Subject: Reception robot for our library catalogue

Hello,

We sell counters, return stations and signs to public and school libraries. We now want a reception robot: a wheeled machine that greets visitors, answers by voice and on a touch screen, leads people to a shelf and returns to its charger. We plan for 1,000 a year. Library staff will look after it, so the battery must come out without opening the body.

It works indoors among shelves. It may take up 500 x 500 mm of floor and 1,350 mm of height, and weigh 35 kg. The screen should be at least 9 inches across the diagonal, with its centre 950 to 1,200 mm above the floor. It must face people up to 40 degrees to either side and tilt through at least 25 degrees, for children and tall adults. A 20 N touch anywhere on the screen must neither move the screen nor lift a wheel.

It should lead visitors at 1 m/s and cross 8 mm door sills on the way. It must see legs and furniture over at least the half circle ahead, and notice stairs. A 25 N push at its foot, from any side, must stop it. It needs an emergency stop to IEC 60947-5-1, from the 22 mm range.

It runs on 24 V and must last eight hours at a mean draw of 55 W. Our charging dock has two sprung pins 60 mm apart, 90 mm above the floor, and gives 4 A.

Our works cuts, folds, welds, machines, prints and paints. Regular suppliers do mouldings, castings, forgings, extrusions, rubber, gears, cable sets and circuit boards.

Regards,
Product manager, library equipment

## Design

**What a finger on the screen asks**

A tall, light machine on a small foot is governed by the 20 N touch. I put the screen's centre at 1,078 mm and its top edge near 1,152 mm. The touch then gives:

- At the foot of the body frame, 259 mm up: 20 N x 893 mm = 17.9 N m.
- About the nodding axis, 154 mm below the screen's top edge: 3.1 N m.
- About the turning axis, 102 mm from the screen's side edge: 2.0 N m.

Heavy items therefore go low: battery, wheel driver, hub motors and a 6 mm steel chassis plate of about 5 kg.

**Choices that set the layout**

| Question | Options | Result |
|---|---|---|
| Six wheels on a sill | Rigid; rockers | With the front casters on an 8 mm sill, rigid drive wheels hang 8 x 166/295 = 4.5 mm clear. Rockers keep them down. |
| Facing a visitor | Turn the base; turn the head | The base's corners sweep a 252 mm radius. At a safe 0.15 m/s that is 34 degrees/s. A neck does 60 and moves nothing near feet. |
| Holding the nod | Spur gears and brake; worm | A worm with a 3.6 degree lead angle holds without power or brake. |
| Carrying the head | Load-bearing shells; inner spine | Taking the back off load-bearing shells removes half the section. A spine stays whole. |

**Drive wheels and rockers**

Two 140 mm hub motors stand 334 mm apart. Each shares a swing link with a front caster. The pivot is 58 mm ahead of the axle and 87 mm behind the caster's swivel, so weight keeps both down; I estimate 72 N on each tyre. Two rear casters sit on the chassis. Rubber buffers limit the links to -3.5 and +6 degrees.

At 165 rpm the robot does 1.2 m/s. Braking at 2 m/s² takes 31 kg x 2 x 0.07 m / 2 = 2.2 N m a wheel; the motors give 3 rated and 5 peak. Stopping takes 0.36 m plus reaction.

**Seeing, and being touched**

A laser scanner looks out through a 15 mm slot under the deck. The slot's back wall lies 43 mm behind the scanner's axis, which leaves about 208 degrees open. A floor camera in the skirt looks for steps, and six cliff sensors back it up at manoeuvring speed.

The bumper rim floats on four rubber mounts, which a 7.5 mm waist softens to about 1.4 N/mm, and a rubber one sixth softer to 1.2 N/mm. A square push trips a switch at about 2 mm, or 4 x 1.2 x 2 = 10 N. An oblique one may need 4 mm, or 4 x 1.2 x 4 = 19 N; straight 10 mm mounts of 2.5 N/mm would ask 40 N. After 4 mm the rim meets rubber buffers. They must take 0.5 x 31 x 0.35² = 1.9 J in 4 mm more, a mean of 475 N, and their stiffness has yet to be measured; ballasted to 35 kg, the robot must manoeuvre at 0.33 m/s to keep to that. A rim flush with the base has no room for more stroke, so the robot creeps at 0.15 m/s in reverse, in turns on the spot and near obstacles.

**Neck**

*Turning.* A 1.1 N m gearmotor drives 30:90 teeth, giving 3.3 N m before losses and 2.5 rated, against 2.0 needed. The sleeve runs in two 30 x 42 bearings with centres 30 mm apart. Its 22 mm bore carries the head's leads. A post in a slot stops it at 50 degrees.

*Nodding.* The same size of motor turns a worm and a 40-tooth bronze wheel at 30 degrees/s. A clutch set to 4 N m lets a hand push the head without breaking teeth. The touch needs 3.1 N m, and the head's weight adds perhaps 0.4 with the face up. The 8 mm pin runs in two flanged bearings. A ball-shaped bowl about the axis keeps the gap under the head small through the whole nod.

**Spine and skins**

Two 20 x 40 mm aluminium profiles, 575 mm long, stand on the deck. The 17.9 N m gives each post 8.9 N m. If the front screw alone resists, 30 mm from the post's back edge, it carries about 300 N: 21 MPa on an M5's 14.2 mm², where class 8.8 takes 580. Brackets on the posts carry the shells, and pins set their heights.

**Pieces at 1,000 a year**

Moulding pays for the curved skins, since bosses and wells come with them. Flat metal is laser-cut without tools.

| Pieces | Material | Process and what it asks |
|---|---|---|
| Skirt, torso, side shells, head, sensor pod | ABS | Moulded; draft, even walls |
| Bumper rim, base cover, hatch, scanner tray | ABS V0 | Moulded; flame-retardant near the battery |
| Collar, neck cover, bowl | ABS | Moulded, painted |
| Light band, side lights, ears, chest window | PC | Moulded |
| Face panel | Acrylic | Laser-cut |
| Chassis, deck, cage, retainer, cradle, turntable, motor plate, bearing cap, brackets | Steel S235 | Laser-cut, bent where needed; coated |
| Axle caps, caster pads | Steel S355, 8 mm | Laser-cut from one plate |
| Shoulder plate | 6061-T6 | Laser-cut |
| Electronics tray, head frame | 5052-H32 | Laser-cut |
| Swing links, head arms | 6061-T6 | Milled from one outline |
| Spine posts, pitch housing, pivot blocks | 6063-T6 | Sawn from profile or bar, then bored or tapped |
| Pillars, yaw housing, sleeve, spacers | 6061-T6 | Turned |
| Pivot pins; stop post and clutch hub | 303; 11SMnPb30 | Turned |
| Yaw gear, pinion | Acetal, brass | Turned, hobbed |
| Worm, pitch pin | Steel C45 | Turned; pin hardened and ground |
| Charging contacts | Brass | Turned, nickel-plated |
| Gear covers | PC | Die-cut |
| Two circuit boards | FR4 | Etched, reflowed |

Motors, casters, bearings, worm wheel, battery, computers, display and sensors are bought.

**Power and leads**

The 24 V, 25 Ah pack holds 600 Wh: 600 x 0.8 / 55 = 8.7 h with a fifth of its capacity lost. One of 20 Ah would fall short after losing 9%. The 35 cells of 21 x 70 mm, seven by five, take 147 x 105 x 70 mm of the 180 x 150 x 75 mm case and weigh 2.5 of its 3 kg. Power and the stop button's leads climb one spine post, the base's signals the other. The head's leads pass the neck's bore and make a loop inside the head, which gives the length that nodding takes. The stop button makes the wheel driver brake; 0.8 s later, relays cut wheels and neck while the computers stay on.

**Building it, and changing the battery**

Sensors, links, wheels, bumper and casters go on the chassis first. The base cover, battery cage, scanner, deck with spine, light band and skirt follow. Neck and nodding units are built on the bench. The torso's front, the collar and the head come next, and the torso's back last; its leads have service loops, so it can stand beside the robot while plugged in.

Four screws free the hatch and two more the battery's strap. The battery then slides out backward.

**Against the brief**

| Target | Verdict |
|---|---|
| 500 x 500 x 1,350 mm | Met: 430 x 418 mm; 1,192 mm at the highest point of the nod |
| 35 kg | Met: about 31 kg, by estimate. The changes below bring it to the full 35, so it must then be weighed |
| Screen 9 inch, centre 950 to 1,200 mm | Met: 10 inch, 1,065 to 1,094 mm over the nod |
| Face 40 degrees each way, tilt 25 | Met: 45 and 30 |
| 20 N touch | Screen: missed. The drives hold, 2.0 of 2.5 N m turning, about 3.5 of 4 nodding, but 0.2 mm of play in each mesh frees its edge by 0.2 x 102/45 = 0.5 mm and 0.2 x 154/20 = 1.5 mm. A split gear sprung for more than 2.0 N m, a turning motor whose gearbox has no play and a duplex worm must take that up. Wheels: first lift estimated at just under 30 N, face down; with the head turned, one side unloads sooner, which must be worked out for the larger foot. To be tested |
| 1 m/s | Met in the open: 1.2 m/s. Within 0.3 m of shelves it creeps, so full speed takes an aisle of 430 + 2 x 300 = 1,030 mm, or 1,100 with the larger foot. The buyer must name the narrowest; a tighter one needs a bumper with more stroke |
| 8 mm sill | To be tested; estimated good for 10 mm forward |
| Half circle ahead | Met: about 208 degrees |
| Stairs | To be tested |
| 25 N push at the foot | To be tested: about 10 N worked for a square push, up to 19 N for an oblique one, and the switches' leaves add a little. A sill's jolt must not trip the switches |
| Emergency stop | Size met: 22.3 mm hole for a standard button. Conformity isn't shown; the button must be bought with a certificate to IEC 60947-5-1 |
| 24 V, 55 W, eight hours | Met: 8.7 h with a fifth of the pack's capacity lost. That leaves 480 Wh / 8 h - 55 W = 5 W for what wheel brakes and a new scanner add; their draw must be measured |
| Dock | Places met: contacts 60 mm apart, 90 mm up; their faces lie 9 mm inside the bumper's edge, so the pins must reach that far, and seven cells need 7 x 4.2 = 29.4 V. Until the buyer confirms both, this is open; otherwise contacts or charger must change |
| Battery out without opening the body | Met: through the rear hatch, six screws |
| Voice, guiding, return to the charger | Microphones, loudspeaker, scanner and docking receivers are drawn; the software isn't, and must be tested with them |

Weak spots; those that name a change I don't accept:

- A level push of about 304 N x 128 mm / 1,078 mm = 36 N at the screen overturns it; 128 mm is from the centre of mass to the rear casters' wheels, turned inward. The foot must grow to 500 x 500 mm, with casters 35 mm further out, which is all that its width gains a side, and ballast to 35 kg: 343 N x 163 mm / 1,078 mm = 52 N. If a tip test finds that too little, the buyer must grant more floor.
- A push of roughly 22 N on the shoulder from behind rocks it forward onto the links' buffers. The longer foot must take the links' pivots forward too; how far depends on the tyres' load.
- The bumper cannot absorb a collision at full speed; the sensors must prevent it. A safety-rated scanner that brakes the wheels itself must replace ours; its field and larger case have to be worked out.
- In reverse it climbs only about 5 mm. Larger casters must let it back off an 8 mm sill; they swivel wider, so the 163 mm and 52 N above must then be worked out again.
- There is no holding brake, so it must not be parked on a slope. Both hub motors need spring-applied brakes that hold on a 1 in 12 access ramp, 343 N / 12 x 0.07 m / 2 = 1.0 N m a wheel, and that staff can release to push it; the wider foot must make room for them.
- The rear casters are near lifting at full braking. The links' pivots, moved forward, must load them more.

**Still too easy to tip, roll or run into**

The model that follows has none of these changes yet. Foot, links, casters, scanner, wheel brakes and neck gears hold up its release.

design.py (build123d, millimetres) builds the pieces and their assembly, and ends with product, the parts list, where each made piece names the folder of its shop programs. Its other words: bodies: what moves as one, the first standing still; joins: how the copies of a body hold; joints: a tree, each at 0 in the pose drawn; stops: copies that meet at the end of a range; couples: gears, screws, belts and cables; rolls: how it runs on the floor; cables: drawn only; order: each copy with the way it comes from, and how far; show: about six seconds of the product at work; along: threaded on before the wire is fixed; yearly: how many are made in a year; spec: the ratings, loads, sizes and flows of such a product; drives: what moves each axis. Part 1 of 4:

FILE: design.py
"""Library reception robot: two hub-motor wheels, a turning neck and a nodding touch-screen head. It faces -y."""

import functools
import math

from build123d import *


X, Y, Z = Vector(1, 0, 0), Vector(0, 1, 0), Vector(0, 0, 1)
SIDES = (1, -1)
CLEAR = {3: 3.4, 4: 4.5, 5: 5.5, 6: 6.6}  # clearance holes, ISO 273 medium
WIDE_CLEAR = {3: 4, 4: 5}  # in mouldings whose screws stand far apart
PITCH = {3: 0.5, 4: 0.7, 5: 0.8, 6: 1.0, 14: 1.0}  # coarse threads, and the clutch's fine one
TAP_DRILL = {3: 2.5, 4: 3.3, 5: 4.2, 6: 5.0}
COUNTERSINK = {3: 6.8, 4: 9.1}  # for ISO 10642 heads
PILOT = {2.9: 2.3, 4.2: 3.4}  # cored holes for thread-forming screws
SHEET, PLATE = 2, 4
WALL, THIN_WALL, SEAM_GAP, BOND_GAP = 3, 2.5, 0.4, 0.1
BOSS_D, SMALL_BOSS_D, WELL_D, INSERT_D, INSERT_L = 8.4, 6.4, 9, 5, 6
BOARD_T, STANDOFF_D, STANDOFF_L, CLINCH_HOLE = 1.6, 4.2, 8, 5.4


def mirrored(*points):
    """Each point and its twin on the other side."""
    return [(side * p[0], *p[1:]) for p in points for side in SIDES]


def grid(dx, dy, centre=(0, 0)):
    """The four corners of a hole pattern."""
    return [(centre[0] + i * dx / 2, centre[1] + j * dy / 2) for j in SIDES for i in SIDES]


def circle(d, angles, centre=(0, 0)):
    """Places on a bolt circle."""
    return [(centre[0] + d / 2 * math.cos(math.radians(a)), centre[1] + d / 2 * math.sin(math.radians(a))) for a in angles]


# ---------------------------------------------------------------- outer skin
# Rows: height, half width, front, back, fullness (2 is an ellipse
RIM_Z, RIM_TOP, DECK_Z, BAND_TOP, SKIRT_TOP = 24, 62, 255, 267, 424
RIM = (215, -209, 209, 4)
BASE = [(RIM_TOP, 210.5, -204.5, 204.5, 4), (140, 203, -198.5, 198.5, 3.8), (223, 193.8, -191, 191, 3.45), (228, 192, -189, 189, 3.4),
        (238, 185.5, -182.5, 182.5, 3.3), (DECK_Z, 182.5, -179.5, 179.5, 3.3)]
BAND, BASE_SECTIONS = BASE[-1][1:], 50  # close sections keep the shoulder under the slot crisp
SKIRT = [(BAND_TOP, 183, -180, 180, 3.3), (277, 180, -177, 177, 3.3), (290, 171, -168, 168, 3.2), (320, 151, -148, 148, 3), (350, 135, -132, 132, 2.8),
         (380, 123, -119, 119, 2.7), (405, 116, -111, 111, 2.6), (SKIRT_TOP, 113, -107, 107, 2.6)]
WAIST_Z, COLLAR_Z = 410, 877
TORSO = [(WAIST_Z, 121, -115, 115, 2.6), (422, 126, -120, 119, 2.6), (445, 130, -124, 122, 2.6), (510, 137, -129, 125, 2.7), (590, 145, -133, 127, 2.8),
         (700, 147, -135, 127, 2.8), (820, 144, -131, 122, 2.7), (COLLAR_Z, 140, -126, 112, 2.5)]
HEM_RISE, COLLAR_SLOPE, SEAM_DRAFT, LAP = 0.08, 0.27, 2, 3
COLLAR_TOP, COLLAR_TOP_SLOPE = (906, 105, -94, 88, 2.3), 0.08
COLLAR_LAND, COLLAR_LAND_DRAFT = 0.8, 3
NECK_D, NECK_TOP, FLARE_D, FLARE_TOP = 100, 940, 146, 917
MOUTH_Z, MOUTH_Y, MOUTH_R = 240, -102, 11
# Side shell and its light, in rows from the torso outward: x, half depth, bottom, top, fullness
ARM = [(130, 56.5, 576, 874, 2.6), (138, 55, 580, 872, 2.6), (146, 53, 587, 867, 2.6), (155, 50, 603, 860, 2.8), (162, 45, 620, 852, 3), (166, 40, 636, 846, 3.2), (168, 34, 652, 840, 3.4)]
ARM_LIGHT = [(158, 29.5, 683, 846, 3.4), (165, 28, 684.5, 842, 3.4), (171, 25, 687, 833, 3.4), (175, 19, 691, 818, 3.4)]
# Head, in rows from the back to the face: depth, half width, chin, crown, fullness
FACE_AT, FACE_LEAN, HEAD_SEAM = (0, -66, 1075), 15, -60
HEAD = Plane(FACE_AT, x_dir=X, z_dir=(0, -math.cos(math.radians(FACE_LEAN)), math.sin(math.radians(FACE_LEAN))))
HEAD_FRONT = [(HEAD_SEAM, 147, -126, 125, 3.1), (-30, 145, -125, 123, 3.2), (-10, 142.5, -122, 121, 3.3), (0, 139.5, -118.5, 118.5, 3.3)]
HEAD_REAR = [(-188, 56, -42, 38, 2.4), (-175, 85, -59, 66, 2.5), (-150, 114, -78, 94, 2.7), (-120, 134, -99, 112, 2.8), (-90, 144, -118, 122, 2.9), HEAD_FRONT[0]]
FACE, FACE_T = (136, -115, 115, 3.3), 2
SCREEN, SCREEN_UP = (204, 153), 3
FACE_LENSES, FACE_LENS_D = mirrored((15, 99)), 8
EAR_D, EAR_X, EAR_DEPTH = 84, 150, 15
EAR_RIBS, EAR_RIB_X, RIB_TIP = ((-36, 0, 36), (-25, 25)), 129, 1.2  # their heights in the front and the rear shell
HEAD_LAP = 1.2
# Openings in the front
WINDOW, WINDOW_Z, WINDOW_LENSES, WINDOW_LENS_D, WINDOW_OVAL = (114, 19), 740, (-38, 20, 38), 9, (-9, 16)  # oval: x, width
SONAR_D, EYE_D, CHEST_SONAR_Z, CHEST_EYE_Z, SOCKET_L = 20, 12, 711, 676, 10
GRILLE_D, GRILLE_H, GRILLE_Z, GRILLE_PITCH, GRILLE_HOLE = 94, 68, 463, 6, 2.5
POD, POD_Z, POD_PROUD = (35, 76), 372, 1
LEDGE, POD_LIP = 2, 2.2  # window and pod lie on ledges this wide
POD_SONAR_Z, POD_CAMERA_Z, POD_CAMERA_D, POD_EYE_Z, POD_EYE = 352, 374, 16, 391, (11, 6)

# ---------------------------------------------------------------- chassis
CHASSIS, CHASSIS_Z, CHASSIS_T = (406, 394, 110), 65, 6
CHASSIS_TOP = CHASSIS_Z + CHASSIS_T
WHEEL_D, WHEEL_W, TRACK, AXLE_D, AXLE_FLAT = 140, 45, 334, 15, 6  # 5.5 inch hub motor
AXLE_Z = WHEEL_D / 2
# Each swing link is a rocker, with a drive wheel at one end and a front caster at the other; the rear casters are on the chassis. So weight, not a spring, keeps all six
# wheels down, and the tyres' thrust eases the front casters over a sill. The pivot lies low, so that the tyres keep their load in braking.
LINK_X, LINK_W, LINK_TOP, LINK_UNDER, LINK_TAIL, SADDLE = 118, 24, 26, 9, (52, 10.5), (22, -5.5)  # about the axle
PIVOT_Y, PIVOT_UP, PIVOT_R, PIN_D, BUSH = -58, -22, 13, 12, (14, 10, 20, 1)  # bush: outside, length, flange, its thickness
PIVOT_Z, PIVOT_GROOVE, CLIP_GROOVE = AXLE_Z + PIVOT_UP, (9, 1.2), (6, 0.8)  # DIN 6799 grooves
BLOCK, BLOCK_SCREWS, END_PLAY = (32, 32, 30), grid(16, 21), 0.2
BLOCK_X = LINK_X - LINK_W / 2 - BUSH[3] - END_PLAY - BLOCK[0] / 2
CAP_T, CAP_SCREWS = 8, [(0, y) for y in (13.5, -13.5)]
BUFFER, LINK_BUFFERS, SWING = (10, 3), mirrored((LINK_X, 44), (LINK_X, -102)), (-3.5, 6)  # any wheel can stand 10 above the others
AXLE_END, LEAD_NOTCH = LINK_X - LINK_W / 2 - 1, (80, 20)  # the motor's lead leaves the end of its hollow shaft and turns up through this notch
CASTERS, CASTER_D, CASTER_TRAIL, CASTER_PLATE, CASTER_HOLES = mirrored((130, -145), (118, 150)), 50, 16, 47, 35  # as far out as they can swivel inside the pressed bumper
FRONT_CASTER = CASTERS[0]
NOSE_SCREWS = [(0, FRONT_CASTER[1] + y) for y in (8, -8)]
# The floor camera finds steps from 0.18 to 2 m ahead, and a stop from full speed takes 0.5 m. The cliff sensors back it up: their whole 25 degree cones pass under the bumper
# and meet the floor 70 ahead of the casters, twice the stop from the 0.35 m/s at which the robot manoeuvres.
CLIFFS = [(side * x, y, side * turn) for x, y, turn in ((60, -154, 30), (148, -97, 60), (58, 154, 155)) for side in SIDES]  # x, y, turn from straight ahead
CLIFF, CLIFF_DIP, CLIFF_EARS, CLIFF_BRACKET, CLIFF_DOWN, CLIFF_FEET = (14, 12, 8), 40, mirrored((10.5, 0)), (30, 14, 22), 15, mirrored((8, -9))  # bracket: width, foot, leg
CLIFF_PLACES = [Pos(x, y, CHASSIS_Z) * Rot(0, 0, turn) for x, y, turn in CLIFFS]
CLIFF_SCREWS = [tuple((place * Pos(*foot)).position)[:2] for place in CLIFF_PLACES for foot in CLIFF_FEET]
CHASSIS_WAYS, LEAD_HOLE = [(0, -128), (-136, 100)], 20  # the grommets' bores pass the leads' plugs
# The bumper floats on rubber mounts. A push from any side opens a switch within 2 to 4; after 4 its lip meets the buffers, which take the 1.9 J of 0.35 m/s in 4 more.
# A rim that lies flush with the base has no more stroke, so in reverse, in turns on the spot and within 0.3 m of anything the rim moves at 0.15 m/s, from which the wheels stop it in 8.
RIM_SCREWS, RIM_MOUNT, RIM_TRAVEL, RIM_DROP = grid(156, 366), (10, 15), 8, 1
RIM_OPENING, RIM_LIP_Z, RIM_CORNERS, RIM_CORNER_D, RIM_SCALLOP = (200, -183, 183, 4), 48, grid(244, 352), 132, 80  # the lip round the opening is left out at the corners
END_BUFFERS, FLANK_BUFFERS, RIM_BUFFER = grid(56, 334), grid(362, 176), (24, 15)
MICROSWITCH, MICROSWITCH_LEAF, MICROSWITCH_HOLES = (28, 16, 10), 11, [(11.1, 5.15), (-11.1, -5.15)]  # V-size microswitch
MICROSWITCHES = [(0, -163.5, 0), (0, 163.5, 180), *((side * 169.5, y, side * turn) for y, turn in ((-116.5, 68), (116.5, 112)) for side in SIDES)]  # x, y, turn
MICROSWITCH_PLACES = [Pos(x, y, CHASSIS_Z - MICROSWITCH[2] / 2) * Rot(0, 0, turn) * Rot(0, 180 * (x * y > 0), 0) for x, y, turn in MICROSWITCHES]  # on the flanks each leaf points to its wheel
MICROSWITCH_SCREWS = [tuple((place * Pos(*hole)).position)[:2] for place in MICROSWITCH_PLACES for hole in MICROSWITCH_HOLES]
SWITCH_LEAD_X, SWITCH_LEAD_YS, SWITCH_LEAD_Z = -18, (-115, 121), 59  # the switches' leads run under the chassis, in clips
LEAD_CLIPS = [(SWITCH_LEAD_X, 0, 0), *mirrored((92, SWITCH_LEAD_YS[0], 90), (70, SWITCH_LEAD_YS[1], 90))]  # x, y, turn
COVER_FLANGE, TRAY_FLANGE_Y, GATE_RELIEF = 30, -80, 8  # the deck has holes over the gates of the flanges under it
COVER_GATES = [*mirrored((BAND[0] - COVER_FLANGE, 0)), (0, BAND[2] - COVER_FLANGE)]
PILLARS, PILLAR_D = mirrored((65, -55), (110, 110)), 16
BATTERY, BATTERY_Y, PAD_T, PAD_GAP = (150, 180, 75), 55, 10, 7
CAGE_X, CAGE_Y, CAGE_FOOT = BATTERY[0] / 2 + 1 + SHEET, (BATTERY_Y - BATTERY[1] / 2, 140), 95
CAGE_TOP = CHASSIS_TOP + BATTERY[2] + PAD_GAP + SHEET
CAGE_NUT_X, CAGE_EAR_Y, CAGE_EAR_Z = 88, 184, (78, 148)
CAGE_FOOT_Y, CAGE_SCREWS = LEAD_NOTCH[1] + 4, mirrored((CAGE_NUT_X, 34), (CAGE_NUT_X, 114))  # its feet begin behind the motors' leads
RETAINER_Y, RETAINER_Z, RETAINER_H = BATTERY_Y + BATTERY[1] / 2 + PAD_GAP, sum(CAGE_EAR_Z) / 2, 28
DRIVER, DRIVER_Y, DRIVER_HOLES = (150, 97, 31), 16, (136, 60)
POWER_BOARD, POWER_BOARD_Y, POWER_HOLES = (180, 68), 103, (130, 58)
POWER_PLUGS = {"battery": (-50, 28, 0), "switch": (-32, 28, 90), "dock": (-20, 28, 0), "charger": (-8, 28, 0), "wheels": (-60, -19.5, 0), "stop": (-12, -6, 90), "control": (15, -29, 0),
               "computer": (62, 10, 90), "head": (62, -2, 90), "amplifier": (62, -14, 90), "release": (-73, -16, 270)}  # x, y and turn on the board
HATCH, HATCH_PANEL, HATCH_PANEL_Y = (100, 204), (124, 92, 120), 192  # half width, top; panel width, height, middle
HATCH_SCREWS, RETAINER_SCREWS = grid(2 * CAGE_NUT_X, 50, (0, RETAINER_Z)), mirrored((CAGE_NUT_X, RETAINER_Z))
CONTACTS, CONTACT_D, HATCH_SONARS, SWITCH_AT, JACK_AT, RELEASE_AT = mirrored((30, 90)), 20, mirrored((42, 148)), (-16, 122), (16, 122), (46, 122)
DOCK_EYES = mirrored((11, 150))
DECK = (350, 344, 115)
DECK_TOP = DECK_Z + PLATE
COVER_SCREWS, TRAY_SCREWS, BAND_SCREWS = grid(328, 80) + mirrored((50, 161)), mirrored((45, -89), (115, -89)), grid(256, 250)
GROMMETS, GROMMET_D = mirrored((30, 52)), 36
SCANNER, SCANNER_Y, SCANNER_Z, SCANNER_HOLES = (55.5, 51), -145, 203, 43
CRADLE_Z, CRADLE_SCREWS = 228, grid(86, 36, (0, SCANNER_Y))

# ---------------------------------------------------------------- spine
SPINE, SPINE_X, SPINE_L, SLOT_Y = (20, 40), 55, 575, 10  # 2040 profile with 6 mm slots
SPINE_OUT, SPINE_BACK, SLOT_LIP = SPINE_X + SPINE[0] / 2, SPINE[1] / 2, 1.8
SPINE_SCREWS = grid(2 * SPINE_X, 2 * SLOT_Y)
SKIRT_SCREWS, SKIRT_BRACKET_Z = grid(196, 44), 402
BRACKET_ZS, BRACKET_FRONT, BRACKET_Y, BRACKET_H, FRONT_BOSS_X, REAR_WELL_X = (525, 785), -100, 85, 30, 80, 98
TRAY_Z, TRAY_SCREW_ZS, TRAY_PIN_Z = (470, 750), (482, 738), 623
SPINE_PIN, SPINE_PIN_HOLE, SPINE_PIN_ZS = (4, 24), 4.3, (SKIRT_BRACKET_Z, *BRACKET_ZS)  # they set the brackets' heights
COMPUTER, COMPUTER_Z, COMPUTER_HOLES = (104, 104, 38), 552, (70, 118)
CONTROL_BOARD, CONTROL_Z, CONTROL_HOLES = (120, 90), 675, (110, 80)
CONTROL_PLUGS = {"yaw": (-36, 39, 0), "pitch": (-14, 39, 0), "power": (-54, 9, 270), "dock": (-30, -30, 0),
                 **{name: (8 + 12 * k, 40, 0) for k, name in enumerate(("angle", "home", "ears", "back"))},
                 **{name: (-42 + 12 * k, -40, 0) for k, name in enumerate(("front", "rear", "bumper", "hatch", "pod", "beacon", "band", "can"))},
                 **{name: (-55, -15 - 12 * k, 90) for k, name in enumerate(("left", "chest"))},
                 **{name: (55, 20 - 12 * k, 90) for k, name in enumerate(("right", "presence", "fan", "host"))}}  # x, y and turn on the board
AMPLIFIER, AMPLIFIER_Z, AMPLIFIER_HOLES = (60, 40), 585, (52, 32)
SPEAKER, SPEAKER_Y, SPEAKER_SCREWS = (84, 62, 40), -110, grid(102, 40, (0, GRILLE_Z))
DEPTH_CAMERA_Y, DEPTH_SCREWS, FLOOR_CAMERA = -123, mirrored((68, WINDOW_Z)), (26, 18, 24)
STOP_Z, STOP_SEAT_Y, STOP_HOLE, REAR_SONAR_Z = 742, 118, 22.3, 672  # 22 mm panel device, IEC 60947-5-1
FAN, FAN_Z, FAN_Y, FAN_HOLES, INLET_Z, VENT = (60, 15), 590, 112, 50, 480, (42, 3, 7)  # vent: length, width, pitch
TIE_SCREWS, TIE_Y, TIE_T, TIE_LOOP = mirrored((86, 700)), 100, 1.2, (10, 7)  # the rear shell's leads are tied here; loop: from the screw, bore
ARM_SCREW_Y, ARM_SCREW_ZS, ARM_LEAD_Z, ARM_SPRUE = -13, (660, 735, 805), 702, (755, 8)
SHOULDER_Z, SHOULDER_T = DECK_TOP + SPINE_L, 5
SHOULDER_TOP = SHOULDER_Z + SHOULDER_T
COLLAR_SCREWS, COLLAR_SPACER, SHOULDER_WAYS = grid(152, 70), 40, mirrored((48, 48))
MICROPHONES, MICROPHONE_Z = circle(140, (0, 90, 180, 270)), 890

# ---------------------------------------------------------------- neck
MODULE, GEAR_TEETH, PINION_TEETH, WHEEL_TEETH, BACKLASH = 1, 90, 30, 40, 0.1
YAW_RANGE, YAW_STOP = 45, 50  # degrees each way
PITCH_UP, PITCH_DOWN, PITCH_OVERRUN = 20, 10, 3  # degrees
MOTOR_D, MOTOR_L, MOTOR_OFFSET, MOTOR_PCD, MOTOR_BOSS, MOTOR_SHAFT = 37, 62, 7, 31, (12, 6), (6, 21, 2.5)  # 37 mm gearmotor; shaft: d, length, flat
YAW_MOTOR_L = 65  # one more gear stage
PINION_Y = MODULE * (GEAR_TEETH + PINION_TEETH) / 2
YAW_MOTOR_SCREWS = circle(MOTOR_PCD, (0, 60, 120, 180), (0, PINION_Y + MOTOR_OFFSET))
YAW_BEARING, YAW_SPAN, CABLE_BORE = (30, 42, 7), 37, 22  # 6806
YAW_SEAT, PRESS = SHOULDER_Z - 0.2, 0.01  # outer rings are this tight in their seats, shafts this loose in the inner rings
HOUSING_D, HOUSING_L, HOUSING_FLANGE, HOUSING_LIP_D = 50, 40, (72, 6), 38.5
HOUSING_SCREWS = circle(61, (45, 135, 225, 315))
SLEEVE_SHOULDER, SLEEVE_FLANGE, SLEEVE_PILOT, SLEEVE_END, CIRCLIP = (33.4, 15.2), (56, 10), (28, 3), 5, (28.6, 1.5)  # DIN 471 groove
CLIP_SPACER_L = 4  # it brings the circlip and its lugs out below the housing
TABLE_Z, TABLE_D, NECK_FLANGE_D = YAW_SEAT + SLEEVE_SHOULDER[1] + SLEEVE_FLANGE[1], 122, 128
TABLE_TOP = TABLE_Z + PLATE
SLEEVE_SCREWS, GEAR_SCREWS, NECK_SCREWS = circle(44, (45, 135, 225, 315)), grid(28, 64), circle(113, (45, 135, 225, 315))
GEAR_W, PINION_W, PINION_HUB, PINION_Z = 8, 9, (16, 8), SHOULDER_TOP + 2.5
STOP_POST_R, STOP_POST_D, STOP_NOSE, MAGNET_R = 53, 12, (6, 5), 37
HOME_SCREWS = [(-MAGNET_R - 2, y) for y in (11, -11)]
PITCH_Z, WORM_D, WORM_L, WORM_NECK, WORM_BEARING, PITCH_BEARING = 980, 16, 26, 13.2, (12, 21, 5), (8, 22, 7)  # 6801 and F608
WORM_Y, WORM_LEAD = (WORM_D + MODULE * WHEEL_TEETH) / 2, math.pi * MODULE
WORM_ENDS, WORM_SEATS, WORM_SET_Z = (-42, 28.5), (-26, 23.9), -37.5  # from the pitch axis
GEARBOX_X, GEARBOX_Y, GEARBOX_Z, GEARBOX_WINDOW = 20, (-24, 41), (-45, 29), (24, 47, 4.5)  # about the pitch axis
GEARBOX_SIDE_SCREWS, GEARBOX_FOOT_SCREWS, GEARBOX_CAP_SCREWS = [(y, -34) for y in (12, -12)], mirrored((15, 0), (16, 37)), mirrored((16, 19), (16, 37))
PITCH_MOTOR_SCREWS = circle(MOTOR_PCD, (0, 180, 240, 300), (0, WORM_Y - MOTOR_OFFSET))
NECK_BRACKET_W, NECK_BRACKET_T, NECK_FOOT_SCREWS = 40, 3, grid(69, 24)
WHEEL_FACE, WHEEL_OUTSIDE, WHEEL_BORE, WHEEL_HUB, CROSS_PIN, WHEEL_PIN_X = 10, 43, 14, (28, 6.5), 3, 8.2
DISC_SPRING, CLUTCH_NUT = (28, 14.2, 1.5, 1.85), (19, 4)  # DIN 2093 A 28, pressed from 2.15 to 1.85: 1.8 kN
HEAD_ARM_X, HEAD_ARM_T, HEAD_ARM_HUB, HEAD_ARM_FOOT, HEAD_ARM_SCREWS = 35, 8, 12, (12, 58), (20, 50)  # above the pitch axis, along the face
PITCH_PIN_L, BEARING_FLANGE, STOP_BAR, STOP_BAR_AT = 79, (25, 1.5), (5, 80), (-18, 18)
GEAR_COVER, NECK_LEADS_Y = (34, 53, 1), GEARBOX_Y[0] - 4
BOWL_R, BOWL_GAP, BOWL_Z, BOWL_PCD, BOWL_ANGLES = 69, 2, (-47, 6), 85, (30, 150, 270)  # a ball about the pitch axis that fills the opening under the head
BOWL_SCREWS = circle(BOWL_PCD, BOWL_ANGLES)
SENSOR_SCREWS = [(13, 13), (-13, -13)]  # y and z about the pitch axis
PITCH_AXIS = HEAD.to_local_coords(Vector(0, 0, PITCH_Z))

# ---------------------------------------------------------------- inside the head
DISPLAY, DISPLAY_HOLES = (222, 170, 12), grid(150, 100, (0, SCREEN_UP))
FRAME_Z, FRAME_T = -FACE_T - DISPLAY[2], 3
HEAD_SCREWS, HEAD_SPACER, FACE_CAMERA_SCREWS = grid(156, 190, (0, SCREEN_UP)), 80, mirrored((30, FACE_LENSES[0][1]))
HEAD_COMPUTER, HEAD_COMPUTER_UP, HEAD_COMPUTER_HOLES = (120, 72), 42, (110, 62)


# ================================================================ features
def holes(points, d):
    """Round holes in the open sketch."""
    with Locations(*points):
        Circle(d / 2, mode=Mode.SUBTRACT)


def rod(start, way, d, length, draft=0.0):
    """A pin, boss or bore from start along way; with draft it widens as it goes."""
    plane, d_end = Plane(start, z_dir=way), d + 2 * length * math.tan(math.radians(draft))
    return Solid.make_cone(d / 2, d_end / 2, length, plane) if draft else Solid.make_cylinder(d / 2, length, plane)


def cored(mouth, way, d, depth):
    """A moulded blind hole with half a degree of draft; d is its mean size."""
    return rod(Vector(mouth) + way * depth, -way, d - depth * math.tan(math.radians(0.5)), depth + 0.5, 0.5)


def insert_seat(mouth, depth):
    """For a threaded insert that goes in along z, with room for the screw's tip beyond it."""
    return rod(mouth, Z, INSERT_D, INSERT_L).fuse(cored(Vector(mouth) + Z * INSERT_L, Z, INSERT_D - 0.6, depth - INSERT_L))


def block(xs, ys, zs):
    """A box between two values on each axis."""
    return Solid.make_box(*(abs(b - a) for a, b in (xs, ys, zs)), Plane((min(xs), min(ys), min(zs))))


def join(*solids):
    add(list(solids), clean=False)


def cut(*solids):
    add(list(solids), mode=Mode.SUBTRACT, clean=False)


def across(y):
    """The upright plane at y, drawn as seen from the front; it extrudes toward the front."""
    return Plane.XZ.offset(-y)


def shape(points, plane=Plane.XY):
    """A face through corners (u, v) or (u, v, radius)."""
    with BuildSketch() as sketch:
        Polygon(*[p[:2] for p in points], align=None)
        for u, v, r in (p for p in points if len(p) > 2):
            fillet(sketch.vertices().sort_by_distance((u, v))[0], r)
    face = sketch.face()
    return plane * (face if face.normal_at().Z > 0 else -face)


def pill(plane, at, size, length, grow=0.0):
    """A prism with round ends, from the plane along its normal; grow widens it as it goes."""
    def end(more, z):
        w, h = size[0] + 2 * more, size[1] + 2 * more
        with BuildSketch(plane.offset(z)) as sketch:
            with Locations(at):
                SlotOverall(max(w, h), min(w, h), rotation=90 * (h > w))
        return sketch.sketch.face()
    return Solid.make_loft([end(0, 0).outer_wire(), end(grow, length).outer_wire()], True) if grow else Solid.extrude(end(0, 0), plane.z_dir * length)


# ================================================================ sculpted skins
def blend(rows, z):
    """The row at z, on curves that pass through the rows and never overshoot them."""
    rates = [[(v - u) / (b[0] - a[0]) for u, v in zip(a, b)] for a, b in zip(rows, rows[1:])]
    slopes = [rates[0], *([2 * p * q / (p + q) if p * q > 0 else 0 for p, q in zip(a, b)] for a, b in zip(rates, rates[1:])), rates[-1]]
    if not rows[0][0] < z < rows[-1][0]:
        k = 0 if z <= rows[0][0] else -1
        return [v + s * (z - rows[k][0]) for v, s in zip(rows[k], slopes[k])]
    k = max(i for i, row in enumerate(rows) if row[0] < z)
    h = rows[k + 1][0] - rows[k][0]
    t = (z - rows[k][0]) / h
    return [(1 + 2 * t) * (1 - t) ** 2 * a + t * (1 - t) ** 2 * h * p + t * t * (3 - 2 * t) * b + t * t * (t - 1) * h * q
            for a, b, p, q in zip(rows[k], rows[k + 1], slopes[k], slopes[k + 1])]


def row_at(rows, z, inset=0.0):
    """The row at z of the surface that lies inset under the skin."""
    row, below, above = (blend(rows, z + dz) for dz in (0, -2, 2))
    depth = [inset * math.hypot(1, (above[i] - below[i]) / 4) for i in (1, 2, 3)]
    return z, row[1] - depth[0], row[2] + depth[1], row[3] - depth[2], row[4]


def levels(rows, low, high, count):
    """Heights at even steps along the skin."""
    fine = [blend(rows, low + (high - low) * k / 400) for k in range(401)]
    run = [0.0]
    for a, b in zip(fine, fine[1:]):
        run.append(run[-1] + math.hypot(b[0] - a[0], max(abs(b[i] - a[i]) for i in (1, 2, 3))))
    return [fine[min(range(401), key=lambda i: abs(run[i] - run[-1] * k / (count - 1)))][0] for k in range(count)]


def oval(angle, n):
    """A point on the unit outline of fullness n."""
    c, s = math.cos(angle), math.sin(angle)
    r = (abs(c) ** n + abs(s) ** n) ** (-1 / n)
    return r * c, r * s


def outline(row, inset=0.0, slope=0.0):
    """The closed outline of a row; with slope it climbs toward the back."""
    z, a, y0, y1, n = row
    flat = [((a - inset) * u, (y0 + y1) / 2 + ((y1 - y0) / 2 - inset) * v) for u, v in (oval(math.pi * (0.56 + k / 16), n) for k in range(32))]
    return Wire([Edge.make_spline([(x, y, z + slope * y) for x, y in flat], periodic=True, parameters=list(range(33)))])


def skin(rows, inset=0.0, low=None, high=None, count=16):
    """The smooth solid through the rows, or the one that lies inset under it."""
    low, high = rows[0][0] if low is None else low, rows[-1][0] if high is None else high
    return Solid.make_loft([outline(row_at(rows, z, inset)) for z in levels(rows, low, high, count)])


def stepped(size, *steps):
    """A solid with straight flanks through (height, inset) of one outline."""
    return Solid.make_loft([outline((z, *size), inset) for z, inset in steps], True)


def skin_y(rows, z, side, inset=0.0):
    """Where the middle of the front (-1) or back (1) lies at z."""
    return row_at(rows, z, inset)[2 if side < 0 else 3]


def torso_rise(z, side):
    """The end sections lean as the edges do."""
    return HEM_RISE * max(0, (TORSO[3][0] - z) / (TORSO[3][0] - WAIST_Z)) ** 2 + side * COLLAR_SLOPE * max(0, (z - WINDOW_Z) / (COLLAR_Z - WINDOW_Z)) ** 2


def torso_section(z, side, inset=0.0, hollow=False):
    """Half of the torso's outline, with draft from the seam; hollow gives the wall with its lap."""
    rise, lean = torso_rise(z, side), math.tan(math.radians(SEAM_DRAFT))
    spot = lambda x, deep: Vector(x, side * deep, z + rise * deep)

    def arc(under):
        _, a, y0, y1, n = row_at(TORSO, z, under)
        b = y1 if side > 0 else -y0
        points = [spot((a - lean * b * v) * u, b * v) for u, v in (oval(math.pi * k / 16, n) for k in range(17))]
        ways = [(spot(-lean, way) - spot(0, 0)).normalized() * b * math.pi / 16 for way in SIDES]
        return a, Edge.make_spline(points, ways, parameters=list(range(17)), scale=False)

    a, outer = arc(inset)
    if not hollow:
        corners = [spot(a, 0), spot(a, -LAP), spot(-a, -LAP), spot(-a, 0)]
        return Wire([outer, *(Edge.make_line(p, q) for p, q in zip(corners, corners[1:]))])
    inside, inner = arc(WALL)
    mid = (a + inside) / 2
    lap = [(a, 0), (mid - 0.15, 0), (mid - 0.25, -LAP), (inside + 0.1, -LAP), (inside, 0)]
    if side > 0:
        inner = inner.trim(inner.param_at_point(inner.position_at(0.01)), inner.param_at_point(inner.position_at(0.99)))
        end = inner.position_at(0)
        lap = [(a, 0), (mid + 0.15, 0), (mid + 0.05, end.Y), (end.X, end.Y)]
    return Wire([outer, inner, *(Edge.make_line(spot(s * p[0], p[1]), spot(s * q[0], q[1])) for s in SIDES for p, q in zip(lap, lap[1:]))])


@functools.cache
def torso_half(side, inset=0.0, hollow=False):
    return Solid.make_loft([torso_section(z, side, inset, hollow) for z in levels(TORSO, WAIST_Z, COLLAR_Z, 30)])


def to_torso(side, solids):
    """Bosses, cut off where they run into the wall."""
    return [s for solid in solids for s in (solid & torso_half(side, WALL / 2)).solids()]


def chest_wall(x, z):
    """Where the inside of the front shell lies."""
    _, a, front, _, n = row_at(TORSO, z, WALL)
    return front * (1 - abs(x / (a + front * math.tan(math.radians(SEAM_DRAFT)))) ** n) ** (1 / n)


def socket_y(rows, z, side):
    """The inner end of a sensor's socket."""
    return round(skin_y(rows, z, side), 1) - side * SOCKET_L


def socket(x, y, z, side, d):
    """A sensor's seat, narrowest at the skin."""
    return rod((x, y + side * (SOCKET_L + 3), z), Y * -side, d + 2 * BOND_GAP - 0.06, SOCKET_L + 4, 0.6)


def arm_seat(z):
    """The outer and inner face of the pad that a side shell is screwed to."""
    x = round(row_at(TORSO, z)[1] * 2) / 2
    return x, x - WALL - 1.5


def arm_pad(side, z):
    """It runs out into the wall toward the front"""
    outer, inner = (side * x for x in arm_seat(z))
    return Solid.extrude(shape([(inner, ARM_SCREW_Y + 9), (outer, ARM_SCREW_Y + 9), (outer, ARM_SCREW_Y - 9), (inner, ARM_SCREW_Y - 23)], Plane.XY.offset(z - 5)), Z * 10)


def vents(z, rows):
    return [pill(across(90), (0, z + (k - (rows - 1) / 2) * VENT[2]), VENT[:2], 60).moved(Pos(0, 60, 0)) for k in range(rows)]


def grille():
    step = GRILLE_PITCH * math.sqrt(3) / 2
    spots = [((i + j % 2 / 2) * GRILLE_PITCH, j * step) for j in range(-8, 9) for i in range(-9, 9)]
    return [(x, GRILLE_Z + v) for x, v in spots if abs(v) < GRILLE_H / 2 and math.hypot(x, v - 4) < GRILLE_D / 2]


# ================================================================ moulded shells
RIM_FACE, RIM_SEAT, RIM_CUP_D = RIM_TOP - RIM_DROP, CHASSIS_Z - RIM_MOUNT[1], RIM_MOUNT[0] + 2 * RIM_TRAVEL + 1


def rim_cups(grow=0.0):
    """The wells in which the rubber mounts stand and sway"""
    return [rod((x, y, RIM_SEAT - grow), Z, RIM_CUP_D + 2 * grow, RIM_FACE - RIM_SEAT + grow, 2) for x, y in RIM_SCREWS]


def rim_lip():
    """It turns down from the flange and bears on the switches and buffers; behind each buffer a rib props it on the wall"""
    lip = stepped(RIM_OPENING, (RIM_LIP_Z, -THIN_WALL), (RIM_FACE, -THIN_WALL - 0.2)).cut(*(rod((x, y, RIM_FACE + 1), -Z, RIM_CORNER_D, 20, 1) for x, y in RIM_CORNERS))
    return [lip, *(pill(Plane.XY.offset(RIM_LIP_Z + 1), at, size, 10, 0.2) for spots, size in ((END_BUFFERS, (RIB_TIP, 90)), (FLANK_BUFFERS, (90, RIB_TIP))) for at in spots)]


def make_bumper_rim():
    with BuildPart() as rim:
        join(stepped(RIM, (RIM_Z, 0), (RIM_FACE - 4, 1), (RIM_FACE - 1, 2), (RIM_FACE, 4)))
        cut(stepped(RIM, (RIM_Z - 1, WALL), (RIM_FACE - 5, WALL + 1), (RIM_FACE - WALL, WALL + 3)).cut(*rim_lip()))
        cut(stepped(RIM_OPENING, (RIM_LIP_Z - 1, -0.2), (RIM_FACE + 1, 0)))
        cut(*(rod((x, y, RIM_FACE + 1), -Z, RIM_SCALLOP, 20, 1) for x, y in CASTERS))
        join(*rim_cups(THIN_WALL))
        cut(*rim_cups())
        cut(*(rod((x, y, RIM_SEAT), -Z, WIDE_CLEAR[4], WALL) for x, y in RIM_SCREWS))
    return rim.part


def mouth(grow=0.0):
    """The scanner's slot, open to the top and the front."""
    corners = [(-260, MOUTH_Z - grow), (MOUTH_Y + grow, MOUTH_Z - grow, MOUTH_R + grow), (MOUTH_Y + grow + 2, DECK_Z + 20 - grow), (-260, DECK_Z + 20 - grow)]
    return Solid.extrude(shape(corners, Plane.YZ.offset(-260)), X * 520)


def hatch_opening(inset=0.0):
    corners = [(HATCH[0] + 6 - inset, RIM_Z), (HATCH[0] - 2 - inset, HATCH[1] - inset, 14 - inset)]
    return Solid.extrude(shape(corners + [(-p[0], *p[1:]) for p in corners[::-1]], across(170)), Y * 90)


def make_base_cover():
    with BuildPart() as cover:
        join(skin(BASE, low=RIM_TOP + SEAM_GAP, count=BASE_SECTIONS))
        cut(skin(BASE, WALL, RIM_TOP - 1, DECK_Z - WALL, BASE_SECTIONS))
        cut(stepped(BAND, (DECK_Z - WALL - 1, COVER_FLANGE), (DECK_Z + 1, COVER_FLANGE - 0.2)))  # the deck lies on this flange
        cut(mouth(THIN_WALL))
        cut(hatch_opening())
        join(*(rod((x, y, DECK_Z - 14), Z, BOSS_D - 0.4, 12, 1) for x, y in COVER_SCREWS))
        cut(*(cored((x, y, DECK_Z), -Z, PILOT[4.2], 11.5) for x, y in COVER_SCREWS))
        cut(*(rod((x, y, DECK_Z - WALL - 1), Z, CLEAR[5], WALL + 2) for x, y in BAND_SCREWS))  # room for screw tips
    return cover.part


def hatch_panel(grow=0.0):
    """The flat recess that holds the switch, the socket and the contacts."""
    def edge(y, more):
        w, h = HATCH_PANEL[0] / 2 + more, HATCH_PANEL[1] / 2 + more
        return shape([(i * w, HATCH_PANEL[2] + j * h, 10 + more) for i, j in ((1, 1), (-1, 1), (-1, -1), (1, -1))], across(y)).outer_wire()
    return Solid.make_loft([edge(HATCH_PANEL_Y - grow, grow), edge(HATCH_PANEL_Y + 20, grow + 1)], True)


def hatch_face(inset):
    """All that lies inside the back of the base, inset under its skin."""
    def section(z):
        _, a, _, b, n = row_at(BASE[:3], z, inset)
        points = [(x, b * (1 - abs(x / a) ** n) ** (1 / n), z) for x in range(-140, 141, 35)]
        corners = [points[-1], (140, 140, z), (-140, 140, z), points[0]]
        return Wire([Edge.make_spline(points, parameters=list(range(9))), *(Edge.make_line(p, q) for p, q in zip(corners, corners[1:]))])
    return Solid.make_loft([section(z) for z in (RIM_TOP - 26, RIM_TOP + 38, HATCH[1] - 38, HATCH[1] + 26)])


HATCH_SOCKETS = [(x, z, d) for spots, d in ((HATCH_SONARS, SONAR_D), (DOCK_EYES, EYE_D)) for x, z in spots]


def make_rear_hatch():
    seat = CAGE_EAR_Y
    with BuildPart() as hatch:
        join(hatch_opening(SEAM_GAP) & block((-150, 150), (170, 260), (RIM_TOP + SEAM_GAP, DECK_Z)))
        cut(hatch_face(WALL))
        join(hatch_panel(THIN_WALL), *(rod((x, seat, z), Y, WELL_D + 4, 30, 1) for x, z in HATCH_SCREWS))
        add(hatch_face(0), mode=Mode.INTERSECT, clean=False)
        cut(hatch_panel())
        cut(*(rod((x, seat + THIN_WALL, z), Y, WELL_D, 30, 1) for x, z in HATCH_SCREWS))
        join(*(rod((x, HATCH_PANEL_Y - SOCKET_L, z), Y, d + 4, SOCKET_L - 1, 1) for x, z, d in HATCH_SOCKETS))
        bores = [(HATCH_SCREWS, WIDE_CLEAR[4]), (CONTACTS, CLEAR[5]), ([JACK_AT], 8.2)]
        cut(*(rod((x, 175, z), Y, d, 25) for spots, d in bores for x, z in spots), *(socket(x, HATCH_PANEL_Y - SOCKET_L, z, 1, d) for x, z, d in HATCH_SOCKETS))
        cut(*(block((x - 9.6, x + 9.6), (180, 200), (z - 6.45, z + 6.45)) for x, z in (SWITCH_AT, RELEASE_AT)))  # 19.2 x 12.9 rocker cut-outs
    return hatch.part


def make_scanner_tray():
    half = SCANNER[0] / 2 + 1
    with BuildPart() as tray:
        join(mouth(THIN_WALL) & skin(BASE, 0.2, MOUTH_Z - 5, DECK_Z, 6))
        join(block((-124, 124), (MOUTH_Y + 1.5, TRAY_FLANGE_Y), (DECK_Z - THIN_WALL, DECK_Z)))
        cut(mouth())
        cut(Solid.extrude(shape([(i * half, SCANNER_Y + j * half, 5) for i, j in ((1, 1), (-1, 1), (-1, -1), (1, -1))], Plane.XY.offset(CRADLE_Z)), Z * 14))
        join(*(rod((x, y, DECK_Z - 14), Z, BOSS_D - 0.4, 12, 1) for x, y in TRAY_SCREWS), *(rod((x, y, CRADLE_Z), Z, SMALL_BOSS_D, 10, 1) for x, y in CRADLE_SCREWS))
        cut(*(cored((x, y, DECK_Z), -Z, PILOT[4.2], 11.5) for x, y in TRAY_SCREWS), *(cored((x, y, CRADLE_Z), Z, PILOT[2.9], 9) for x, y in CRADLE_SCREWS))
    return tray.part


def make_light_band():
    with BuildPart() as band:
        join(stepped(BAND, (DECK_Z + SEAM_GAP, -0.3), (BAND_TOP, 0.2)))
        join(stepped(BAND, (BAND_TOP - 1, 4.2), (BAND_TOP + 2, 4.4)))  # rib that centres the skirt
        cut(stepped(BAND, (BAND_TOP, 6), (BAND_TOP + 3, 5.8)))
        cut(stepped(BAND, (DECK_Z - 1, THIN_WALL), (BAND_TOP - WALL, THIN_WALL + 0.4)))
        cut(stepped(BAND, (DECK_Z, 36.4), (BAND_TOP + 1, 36)))
        join(*(rod((x, y, DECK_TOP), Z, 7.8, BAND_TOP - DECK_TOP - 1, 1) for x, y in BAND_SCREWS))
        cut(*(rod((x, y, DECK_Z), Z, WIDE_CLEAR[3], 14) for x, y in BAND_SCREWS))
    return band.part


def pod_opening(gap=0.0):
    return pill(across(-100), (0, POD_Z), (POD[0] + 2 * gap, POD[1] + 2 * gap), 130, 2.5)


def make_skirt():
    with BuildPart() as skirt:
        join(skin(SKIRT, count=20))
        cut(skin(SKIRT, WALL, BAND_TOP - 1, SKIRT_TOP - WALL, 20))
        cut(stepped(SKIRT[-1][1:], (SKIRT_TOP - WALL - 1, 25), (SKIRT_TOP + 1, 24.8)))
        cut(pod_opening(-0.5 - LEDGE))
        cut(pod_opening(-0.5).cut(pod_face(POD_LIP + BOND_GAP)))
        cut(*(rod((x, y, SKIRT_TOP - 5), Z, CLEAR[4], 6) for x, y in SKIRT_SCREWS))
    return skirt.part


def pod_face(inset):
    """All that lies behind the sensor pod's face."""
    low, mid, high = ((skin_y(SKIRT, z, -1, inset - POD_PROUD), z) for z in (POD_Z - 42, POD_Z, POD_Z + 42))
    with BuildSketch(Plane.YZ.offset(-30)) as side:
        with BuildLine():
            ThreePointArc(low, mid, high)
            Polyline(high, (high[0], high[1] + 20), (-70, high[1] + 20), (-70, low[1] - 20), (low[0], low[1] - 20), low)
        make_face()
    return Solid.extrude(side.sketch.face(), X * 60)


POD_SONAR_Y, POD_CAMERA_Y = socket_y(SKIRT, POD_SONAR_Z, -1) + 2, socket_y(SKIRT, POD_CAMERA_Z, -1)
POD_SOCKETS = [(POD_SONAR_Y, POD_SONAR_Z, SONAR_D), (POD_CAMERA_Y, POD_CAMERA_Z, POD_CAMERA_D)]


def make_sensor_pod():
    with BuildPart() as pod:
        join(pod_opening(-0.5 - BOND_GAP) & pod_face(0))
        cut(pod_face(POD_LIP).cut(pod_opening(-0.8 - LEDGE)))  # its lip lies in the skirt's rebate
        cut(pod_face(WALL + POD_PROUD).cut(*(rod((0, y, z), -Y, d + 3.2, 30, 1) for y, z, d in POD_SOCKETS)))
        cut(*(rod((0, y - 18, z), Y, d + 2 * BOND_GAP - 0.06, 26, 0.6) for y, z, d in POD_SOCKETS))
        cut(pill(across(-100), (0, POD_EYE_Z), [v + 2 * BOND_GAP for v in POD_EYE], 50))
    return pod.part


CHEST_SOCKETS = [(CHEST_SONAR_Z, SONAR_D), (CHEST_EYE_Z, EYE_D)]
FRONT_BOSSES = [(side * FRONT_BOSS_X, z) for z in BRACKET_ZS for side in SIDES]
REAR_WELLS = [(side * REAR_WELL_X, z) for z in BRACKET_ZS for side in SIDES]
FAN_SCREWS = grid(FAN_HOLES, FAN_HOLES, (0, FAN_Z))
DEPTH_EAR_Y, SPEAKER_EAR_Y = DEPTH_CAMERA_Y + 12, SPEAKER_Y + 10
WINDOW_GATE = (5, round(skin_y(TORSO, WINDOW_Z, -1)) + 1.8, WINDOW_Z + WINDOW[1] / 2)


def window_relief():
    """Room for the chest window's gate"""
    x, y, z = WINDOW_GATE
    return block((x - 3.5, x + 3.5), (y - 0.9, y + 6), (z - LEDGE - 1, z + 0.7))


def window_pocket():
    return pill(across(-110), (0, WINDOW_Z), WINDOW, 40).cut(window_face(WALL + BOND_GAP))


def torso_front_moulding():
    bosses = [(FRONT_BOSSES, BRACKET_FRONT, 4.2, BOSS_D), (SPEAKER_SCREWS, SPEAKER_EAR_Y, 2.9, SMALL_BOSS_D), (DEPTH_SCREWS, DEPTH_EAR_Y, 2.9, SMALL_BOSS_D)]
    with BuildPart() as shell:
        join(torso_half(-1, hollow=True))
        cut(block((-160, 160), (0, 10), (COLLAR_Z - 8, COLLAR_Z + 10)), block((-160, 160), (0, 10), (WAIST_Z - 10, WAIST_Z + 16)))  # the lap stops short of the edges
        join(*to_torso(-1, [rod((x, y, z), -Y, d, 50, 0.5) for spots, y, _, d in bosses for x, z in spots]))
        join(*to_torso(-1, [rod((0, socket_y(TORSO, z, -1), z), -Y, d + 3.6, 15, 1) for z, d in CHEST_SOCKETS]))
        join(*(arm_pad(side, z) for z in ARM_SCREW_ZS for side in SIDES))
        join((pill(across(-110), (0, WINDOW_Z), [v + 2 * LEDGE for v in WINDOW], 40, 0.7) & window_face(WALL - 0.8)).cut(window_face(WALL + LEDGE)))  # the window's ledge
        cut(*(cored((x, y, z), -Y, PILOT[screw], y - chest_wall(x, z)) for spots, y, screw, _ in bosses for x, z in spots))
        cut(*(socket(0, socket_y(TORSO, z, -1), z, -1, d) for z, d in CHEST_SOCKETS), pill(across(-110), (0, WINDOW_Z), [v - 2 * LEDGE for v in WINDOW], 40))
        cut(window_pocket())
        cut(window_relief())
        cut(*(rod((x, -108, z), -Y, GRILLE_HOLE, 30) for x, z in grille()))
    return shell.part


FLANK_HOLES = [(ARM_LEAD_Z, 11), *((z, CLEAR[3]) for z in ARM_SCREW_ZS)]  # the first passes the light's plug


def make_torso_front():
    with BuildPart() as shell:
        join(torso_front_moulding())
        cut(*(rod((side * 135, ARM_SCREW_Y, z), X * side, d, 20) for side in SIDES for z, d in FLANK_HOLES))  # drilled after moulding
    return shell.part


STOP_RECESS, FLANK_ZS, PLINTH_SUNK, PLINTH_DRAFT = 62, range(540, 921, 20), 0.2, 0.6


def plinths(inset=0.0):
    """The seats of the side shells on the rear shell. They run straight back from the seam, so that this shell slides in between the two"""
    edge = [(row_at(TORSO, z)[1] - PLINTH_SUNK - inset, LAP, z) for z in FLANK_ZS]
    corners = [edge[-1], *((ARM[0][0] - 10, LAP, z) for z in (FLANK_ZS[-1], FLANK_ZS[0])), edge[0]]
    section = Face(Wire([Edge.make_spline(edge), *(Edge.make_line(p, q) for p, q in zip(corners, corners[1:]))]))
    left = (Solid.extrude(section, Y.rotate(Axis.Z, PLINTH_DRAFT) * 60) & skin(ARM, inset, ARM[0][0] - inset, count=12).moved(Plane.YZ.location)).solid()
    return [left, left.mirror(Plane.YZ)]


def make_torso_rear():
    with BuildPart() as shell:
        join(torso_half(1, hollow=True))
        join(*(plinth.cut(torso_half(1, WALL / 2)) for plinth in plinths()))
        cut(*plinths(WALL))
        join(*to_torso(1, [rod((x, BRACKET_Y, z), Y, WELL_D + 4, 45, 1) for x, z in REAR_WELLS] + [rod((x, FAN_Y, z), Y, BOSS_D, 20, 0.5) for x, z in FAN_SCREWS]))
        join(*to_torso(1, [rod((0, STOP_SEAT_Y - WALL, STOP_Z), Y, STOP_RECESS + 5, 20, 3), rod((0, socket_y(TORSO, REAR_SONAR_Z, 1), REAR_SONAR_Z), Y, SONAR_D + 3.6, 15, 1)]))
        join(*to_torso(1, [rod((0, FAN_Y + 0.3, FAN_Z), Y, FAN[0] + 3, 20, 0.6).cut(rod((0, FAN_Y + 21, FAN_Z), -Y, FAN[0] - 1.2, 22, 0.6))]))  # duct from the fan to its vents
        join(*to_torso(1, [rod((x, TIE_Y, z), Y, SMALL_BOSS_D, 20, 0.5) for x, z in TIE_SCREWS]))
        cut(*(cored((x, TIE_Y, z), Y, PILOT[2.9], 11) for x, z in TIE_SCREWS))
        cut(rod((0, STOP_SEAT_Y, STOP_Z), Y, STOP_RECESS, 20, 3), *(rod((x, BRACKET_Y + THIN_WALL, z), Y, WELL_D, 45, 1) for x, z in REAR_WELLS))
        cut(rod((0, 105, STOP_Z), Y, STOP_HOLE, 20), socket(0, socket_y(TORSO, REAR_SONAR_Z, 1), REAR_SONAR_Z, 1, SONAR_D))
        cut(*(rod((x, BRACKET_Y - 1, z), Y, CLEAR[4], 5) for x, z in REAR_WELLS), *(cored((x, FAN_Y, z), Y, PILOT[4.2], 11.5) for x, z in FAN_SCREWS))
        cut(*vents(FAN_Z, 6), *vents(INLET_Z, 6))
    return shell.part


def window_face(inset):
    """All that lies behind the chest window's face."""
    y = skin_y(TORSO, WINDOW_Z, -1) + inset
    with BuildSketch(Plane.XY.offset(WINDOW_Z - 30)) as plan:
        with BuildLine():
            ThreePointArc((-80, y + 6), (0, y), (80, y + 6))
            Polyline((80, y + 6), (80, -100), (-80, -100), (-80, y + 6))
        make_face()
    return Solid.extrude(plan.sketch.face(), Z * 60)


def window_lenses(plane, more, length):
    """The depth camera's three round lenses and its oval one, from the plane outward."""
    d, (at, wide) = WINDOW_LENS_D + more, WINDOW_OVAL
    return [*(rod(plane.from_local_coords((x, 0)), plane.z_dir, d, length) for x in WINDOW_LENSES), pill(plane, (at, 0), (wide + more, d), length)]

def make_chest_window():
    with BuildPart() as window:
        join(pill(across(-110), (0, WINDOW_Z), [v - 2 * BOND_GAP for v in WINDOW], 40) & window_face(0))
        cut(window_face(WALL))
        cut(*window_lenses(Plane((0, -110, WINDOW_Z), x_dir=X, z_dir=-Y), 1, 40))
    return window.part


def torso_x(deep, z):
    """How far out the front shell's skin lies, this deep from the seam."""
    _, a, front, _, n = row_at(TORSO, z - torso_rise(z, -1) * deep)
    return (a - deep * math.tan(math.radians(SEAM_DRAFT))) * (1 - (deep / -front) ** n) ** (1 / n)


def flank(side):
    """The front shell's skin, the rear shell's plinth and a seam's width, in the side shell's coordinates: y runs up and z outward."""
    def section(z):
        points = [(u, z, torso_x(max(0, -side * u), z) + SEAM_GAP) for u in range(-64, 65, 16)]
        corners = [points[-1], (64, z, 90), (-64, z, 90), points[0]]
        return Wire([Edge.make_spline(points, parameters=list(range(9))), *(Edge.make_line(p, q) for p, q in zip(corners, corners[1:]))])
    return Solid.make_loft([section(z) for z in FLANK_ZS])


def light_pocket(grow=0.0):
    floor = ARM_LIGHT[0]
    return stepped(floor[1:], (floor[0] - grow, -0.3 - grow), (floor[0] + 25, -0.8 - grow))


def side_shell_moulding(side):
    spots, (floor, half, low, high, _) = [(side * ARM_SCREW_Y, z) for z in ARM_SCREW_ZS], ARM_LIGHT[0]
    with BuildPart() as shell:
        join(skin(ARM, count=12))
        cut(skin(ARM, THIN_WALL, ARM[0][0] - 1, ARM[-1][0] - THIN_WALL, 12).cut(light_pocket(THIN_WALL)))
        cut(flank(side))
        join(*(rod((x, y, arm_seat(y)[0]), Z, SMALL_BOSS_D, (floor - 1 if y > low else 166.5) - arm_seat(y)[0], 0.5) for x, y in spots))
        cut(light_pocket())
        cut(pill(Plane.XY.offset(floor - 0.6), (half - 2, (low + high) / 2), (4, 9), 1))  # room for the light's gate
        cut(*(cored((x, y, arm_seat(y)[0]), Z, PILOT[2.9], (floor - 1.5 if y > low else 165.5) - arm_seat(y)[0]) for x, y in spots))
        cut(pill(Plane.XY.offset(150), (0, ARM_LEAD_Z), (34, 8), 10))
    return shell.part


def make_side_shell(side=1):
    with BuildPart() as shell:
        join(side_shell_moulding(side))
        cut(rod((0, ARM_SPRUE[0], ARM_LIGHT[0][0]), -Z, ARM_SPRUE[1], WALL))  # the sprue is drilled out under the light
    return shell.part


def make_right_side_shell():
    return make_side_shell(-1)


def make_side_light():
    with BuildPart() as lens:
        join(skin(ARM_LIGHT, count=10))
        cut(skin(ARM_LIGHT, THIN_WALL, ARM_LIGHT[0][0] - 1, ARM_LIGHT[-1][0] - THIN_WALL, 10))
    return lens.part


def collar_edge(rise=0.0):
    """The row of the collar's lower edge."""
    _, a, y0, y1, n = TORSO[-1]
    return COLLAR_Z + SEAM_GAP + rise, a - 1, y0, y1, n - 0.1


def collar_land():
    """The blunt, drafted rim on which the flank ends."""
    spread = COLLAR_LAND * math.tan(math.radians(COLLAR_LAND_DRAFT))
    return Solid.make_loft([outline(collar_edge(), -spread, COLLAR_SLOPE), outline(collar_edge(COLLAR_LAND), 0, COLLAR_SLOPE)], True)


def collar_cone(inset=0.0, past=0.0):
    """The collar's flank, slightly crowned, between the torso's sloping edge and its top."""
    low, top = collar_edge(), COLLAR_TOP
    def ring(t, crown):
        row = [u + (v - u) * t for u, v in zip(low, top)]
        row[0] -= inset * t + past * (1 - t)
        return outline(row, inset * (1.5 - t) - crown, COLLAR_SLOPE + (COLLAR_TOP_SLOPE - COLLAR_SLOPE) * t)
    return Solid.make_loft([ring(0, 0), ring(0.5, 1.5), ring(1, 0)])


def collar_flare(inset=0.0):
    """The hollow-curved rise round the neck."""
    foot, lip = (FLARE_D / 2 + 6, COLLAR_TOP[0] - 8.5 - inset), (NECK_D / 2 + 3.5, FLARE_TOP - inset)
    with BuildPart() as flare:
        with BuildSketch(Plane.XZ):
            with BuildLine():
                RadiusArc(foot, lip, 50)
                Polyline(lip, (0, lip[1]), (0, foot[1] - 1), (foot[0], foot[1] - 1), foot)
            make_face()
        revolve(axis=Axis.Z)
    return flare.solid()


def collar_under(y):
    """The height of the middle of the collar's top wall."""
    return COLLAR_TOP[0] + COLLAR_TOP_SLOPE * y - WALL / 2


def make_collar():
    seat = SHOULDER_TOP + COLLAR_SPACER
    with BuildPart() as collar:
        join(collar_land(), collar_cone(past=-COLLAR_LAND), collar_flare().split(Plane((0, 0, COLLAR_Z + 1), z_dir=(0, -COLLAR_SLOPE, 1))))
        cut(collar_cone(WALL, 0.5), collar_flare(WALL + 0.5))
        cut(rod((0, 0, COLLAR_Z), Z, NECK_D + 2, 50))
        join(*(rod((x, y, seat), Z, 9, collar_under(y) - seat, 0.5) for x, y in COLLAR_SCREWS))
        join(*(rod((x, y, MICROPHONE_Z), Z, 6, collar_under(y) - MICROPHONE_Z, 1) for x, y in MICROPHONES))
        cut(*(insert_seat((x, y, seat), collar_under(y) - seat - 1.5) for x, y in COLLAR_SCREWS))
        cut(*(rod((x, y, MICROPHONE_Z - 1), Z, 2.5, 30) for x, y in MICROPHONES))
    return collar.part


NECK_TOP_D, NECK_WALL = NECK_D - 1, 2.2


def make_neck_cover():
    height = NECK_TOP - TABLE_TOP
    boss = rod((BOWL_PCD / 2, 0, height - 10), Z, SMALL_BOSS_D, 11, 1).fuse(pill(Plane.XY.offset(height - 9), (BOWL_PCD / 2 + 6, 0), (12, 1.6), 10, 0.2))  # for the bowl
    with BuildPart() as cover:
        join(rod((0, 0, height), -Z, NECK_TOP_D, height, 1))
        Cylinder(NECK_FLANGE_D / 2, THIN_WALL, align=(Align.CENTER, Align.CENTER, Align.MIN))
        cut(rod((0, 0, height), -Z, NECK_TOP_D - 2 * NECK_WALL, height, 1).cut(*(boss.rotate(Axis.Z, angle) for angle in BOWL_ANGLES)))
        cut(*(rod((x, y, 0), Z, CLEAR[3], WALL) for x, y in NECK_SCREWS), *(cored((x, y, height), -Z, PILOT[2.9], 8.5) for x, y in BOWL_SCREWS))
    return cover.part


BOWL_EAR_Z = NECK_TOP - PITCH_Z


def bowl_ball(inset=0.0):
    """The lower half of the ball, and its rim with draft."""
    r, top = BOWL_R - inset, BOWL_Z[1]
    with BuildPart() as ball:
        with BuildSketch(Plane.XZ):
            with BuildLine():
                CenterArc((0, 0), r, -90, 90)
                Polyline((r, 0), (r + 0.2, top), (0, top), (0, -r))
            make_face()
        revolve(axis=Axis.Z)
    return ball.solid()


def make_neck_bowl():
    """The head's edge slides round it at one small gap, so that no finger gets in"""
    top = BOWL_EAR_Z + THIN_WALL
    ear = pill(Plane.XY.offset(BOWL_EAR_Z), (BOWL_PCD / 2 + 7, 0), (21, 7), WALL)
    with BuildPart() as bowl:
        join(bowl_ball().split(Plane.XY.offset(BOWL_Z[0])))
        cut(bowl_ball(THIN_WALL).cut(rod((0, 0, top), -Z, NECK_TOP_D + 2 * NECK_WALL, 40, 1)))
        cut(rod((0, 0, top), -Z, NECK_TOP_D + 0.3, 12, 1).cut(*(ear.rotate(Axis.Z, angle) for angle in BOWL_ANGLES)))
        cut(*(rod((x, y, BOWL_EAR_Z), Z, CLEAR[3], THIN_WALL) for x, y in BOWL_SCREWS))
    return bowl.part


def neck_opening(rear=False):
    """The bowl's room. In the rear shell it runs straight on to the seam, so that this shell goes on over the bowl."""
    r = BOWL_R + BOWL_GAP
    with BuildPart() as room:
        with BuildSketch(Plane.YZ):
            with BuildLine():
                CenterArc((0, 0), r, -90, 90 if rear else 180)
                Polyline(*[(r, 0), (r + 0.7, r)] * rear, (0, r), (0, -r))
            make_face()
        revolve(axis=Axis.Z)
    return room.solid().moved(Pos(PITCH_AXIS))
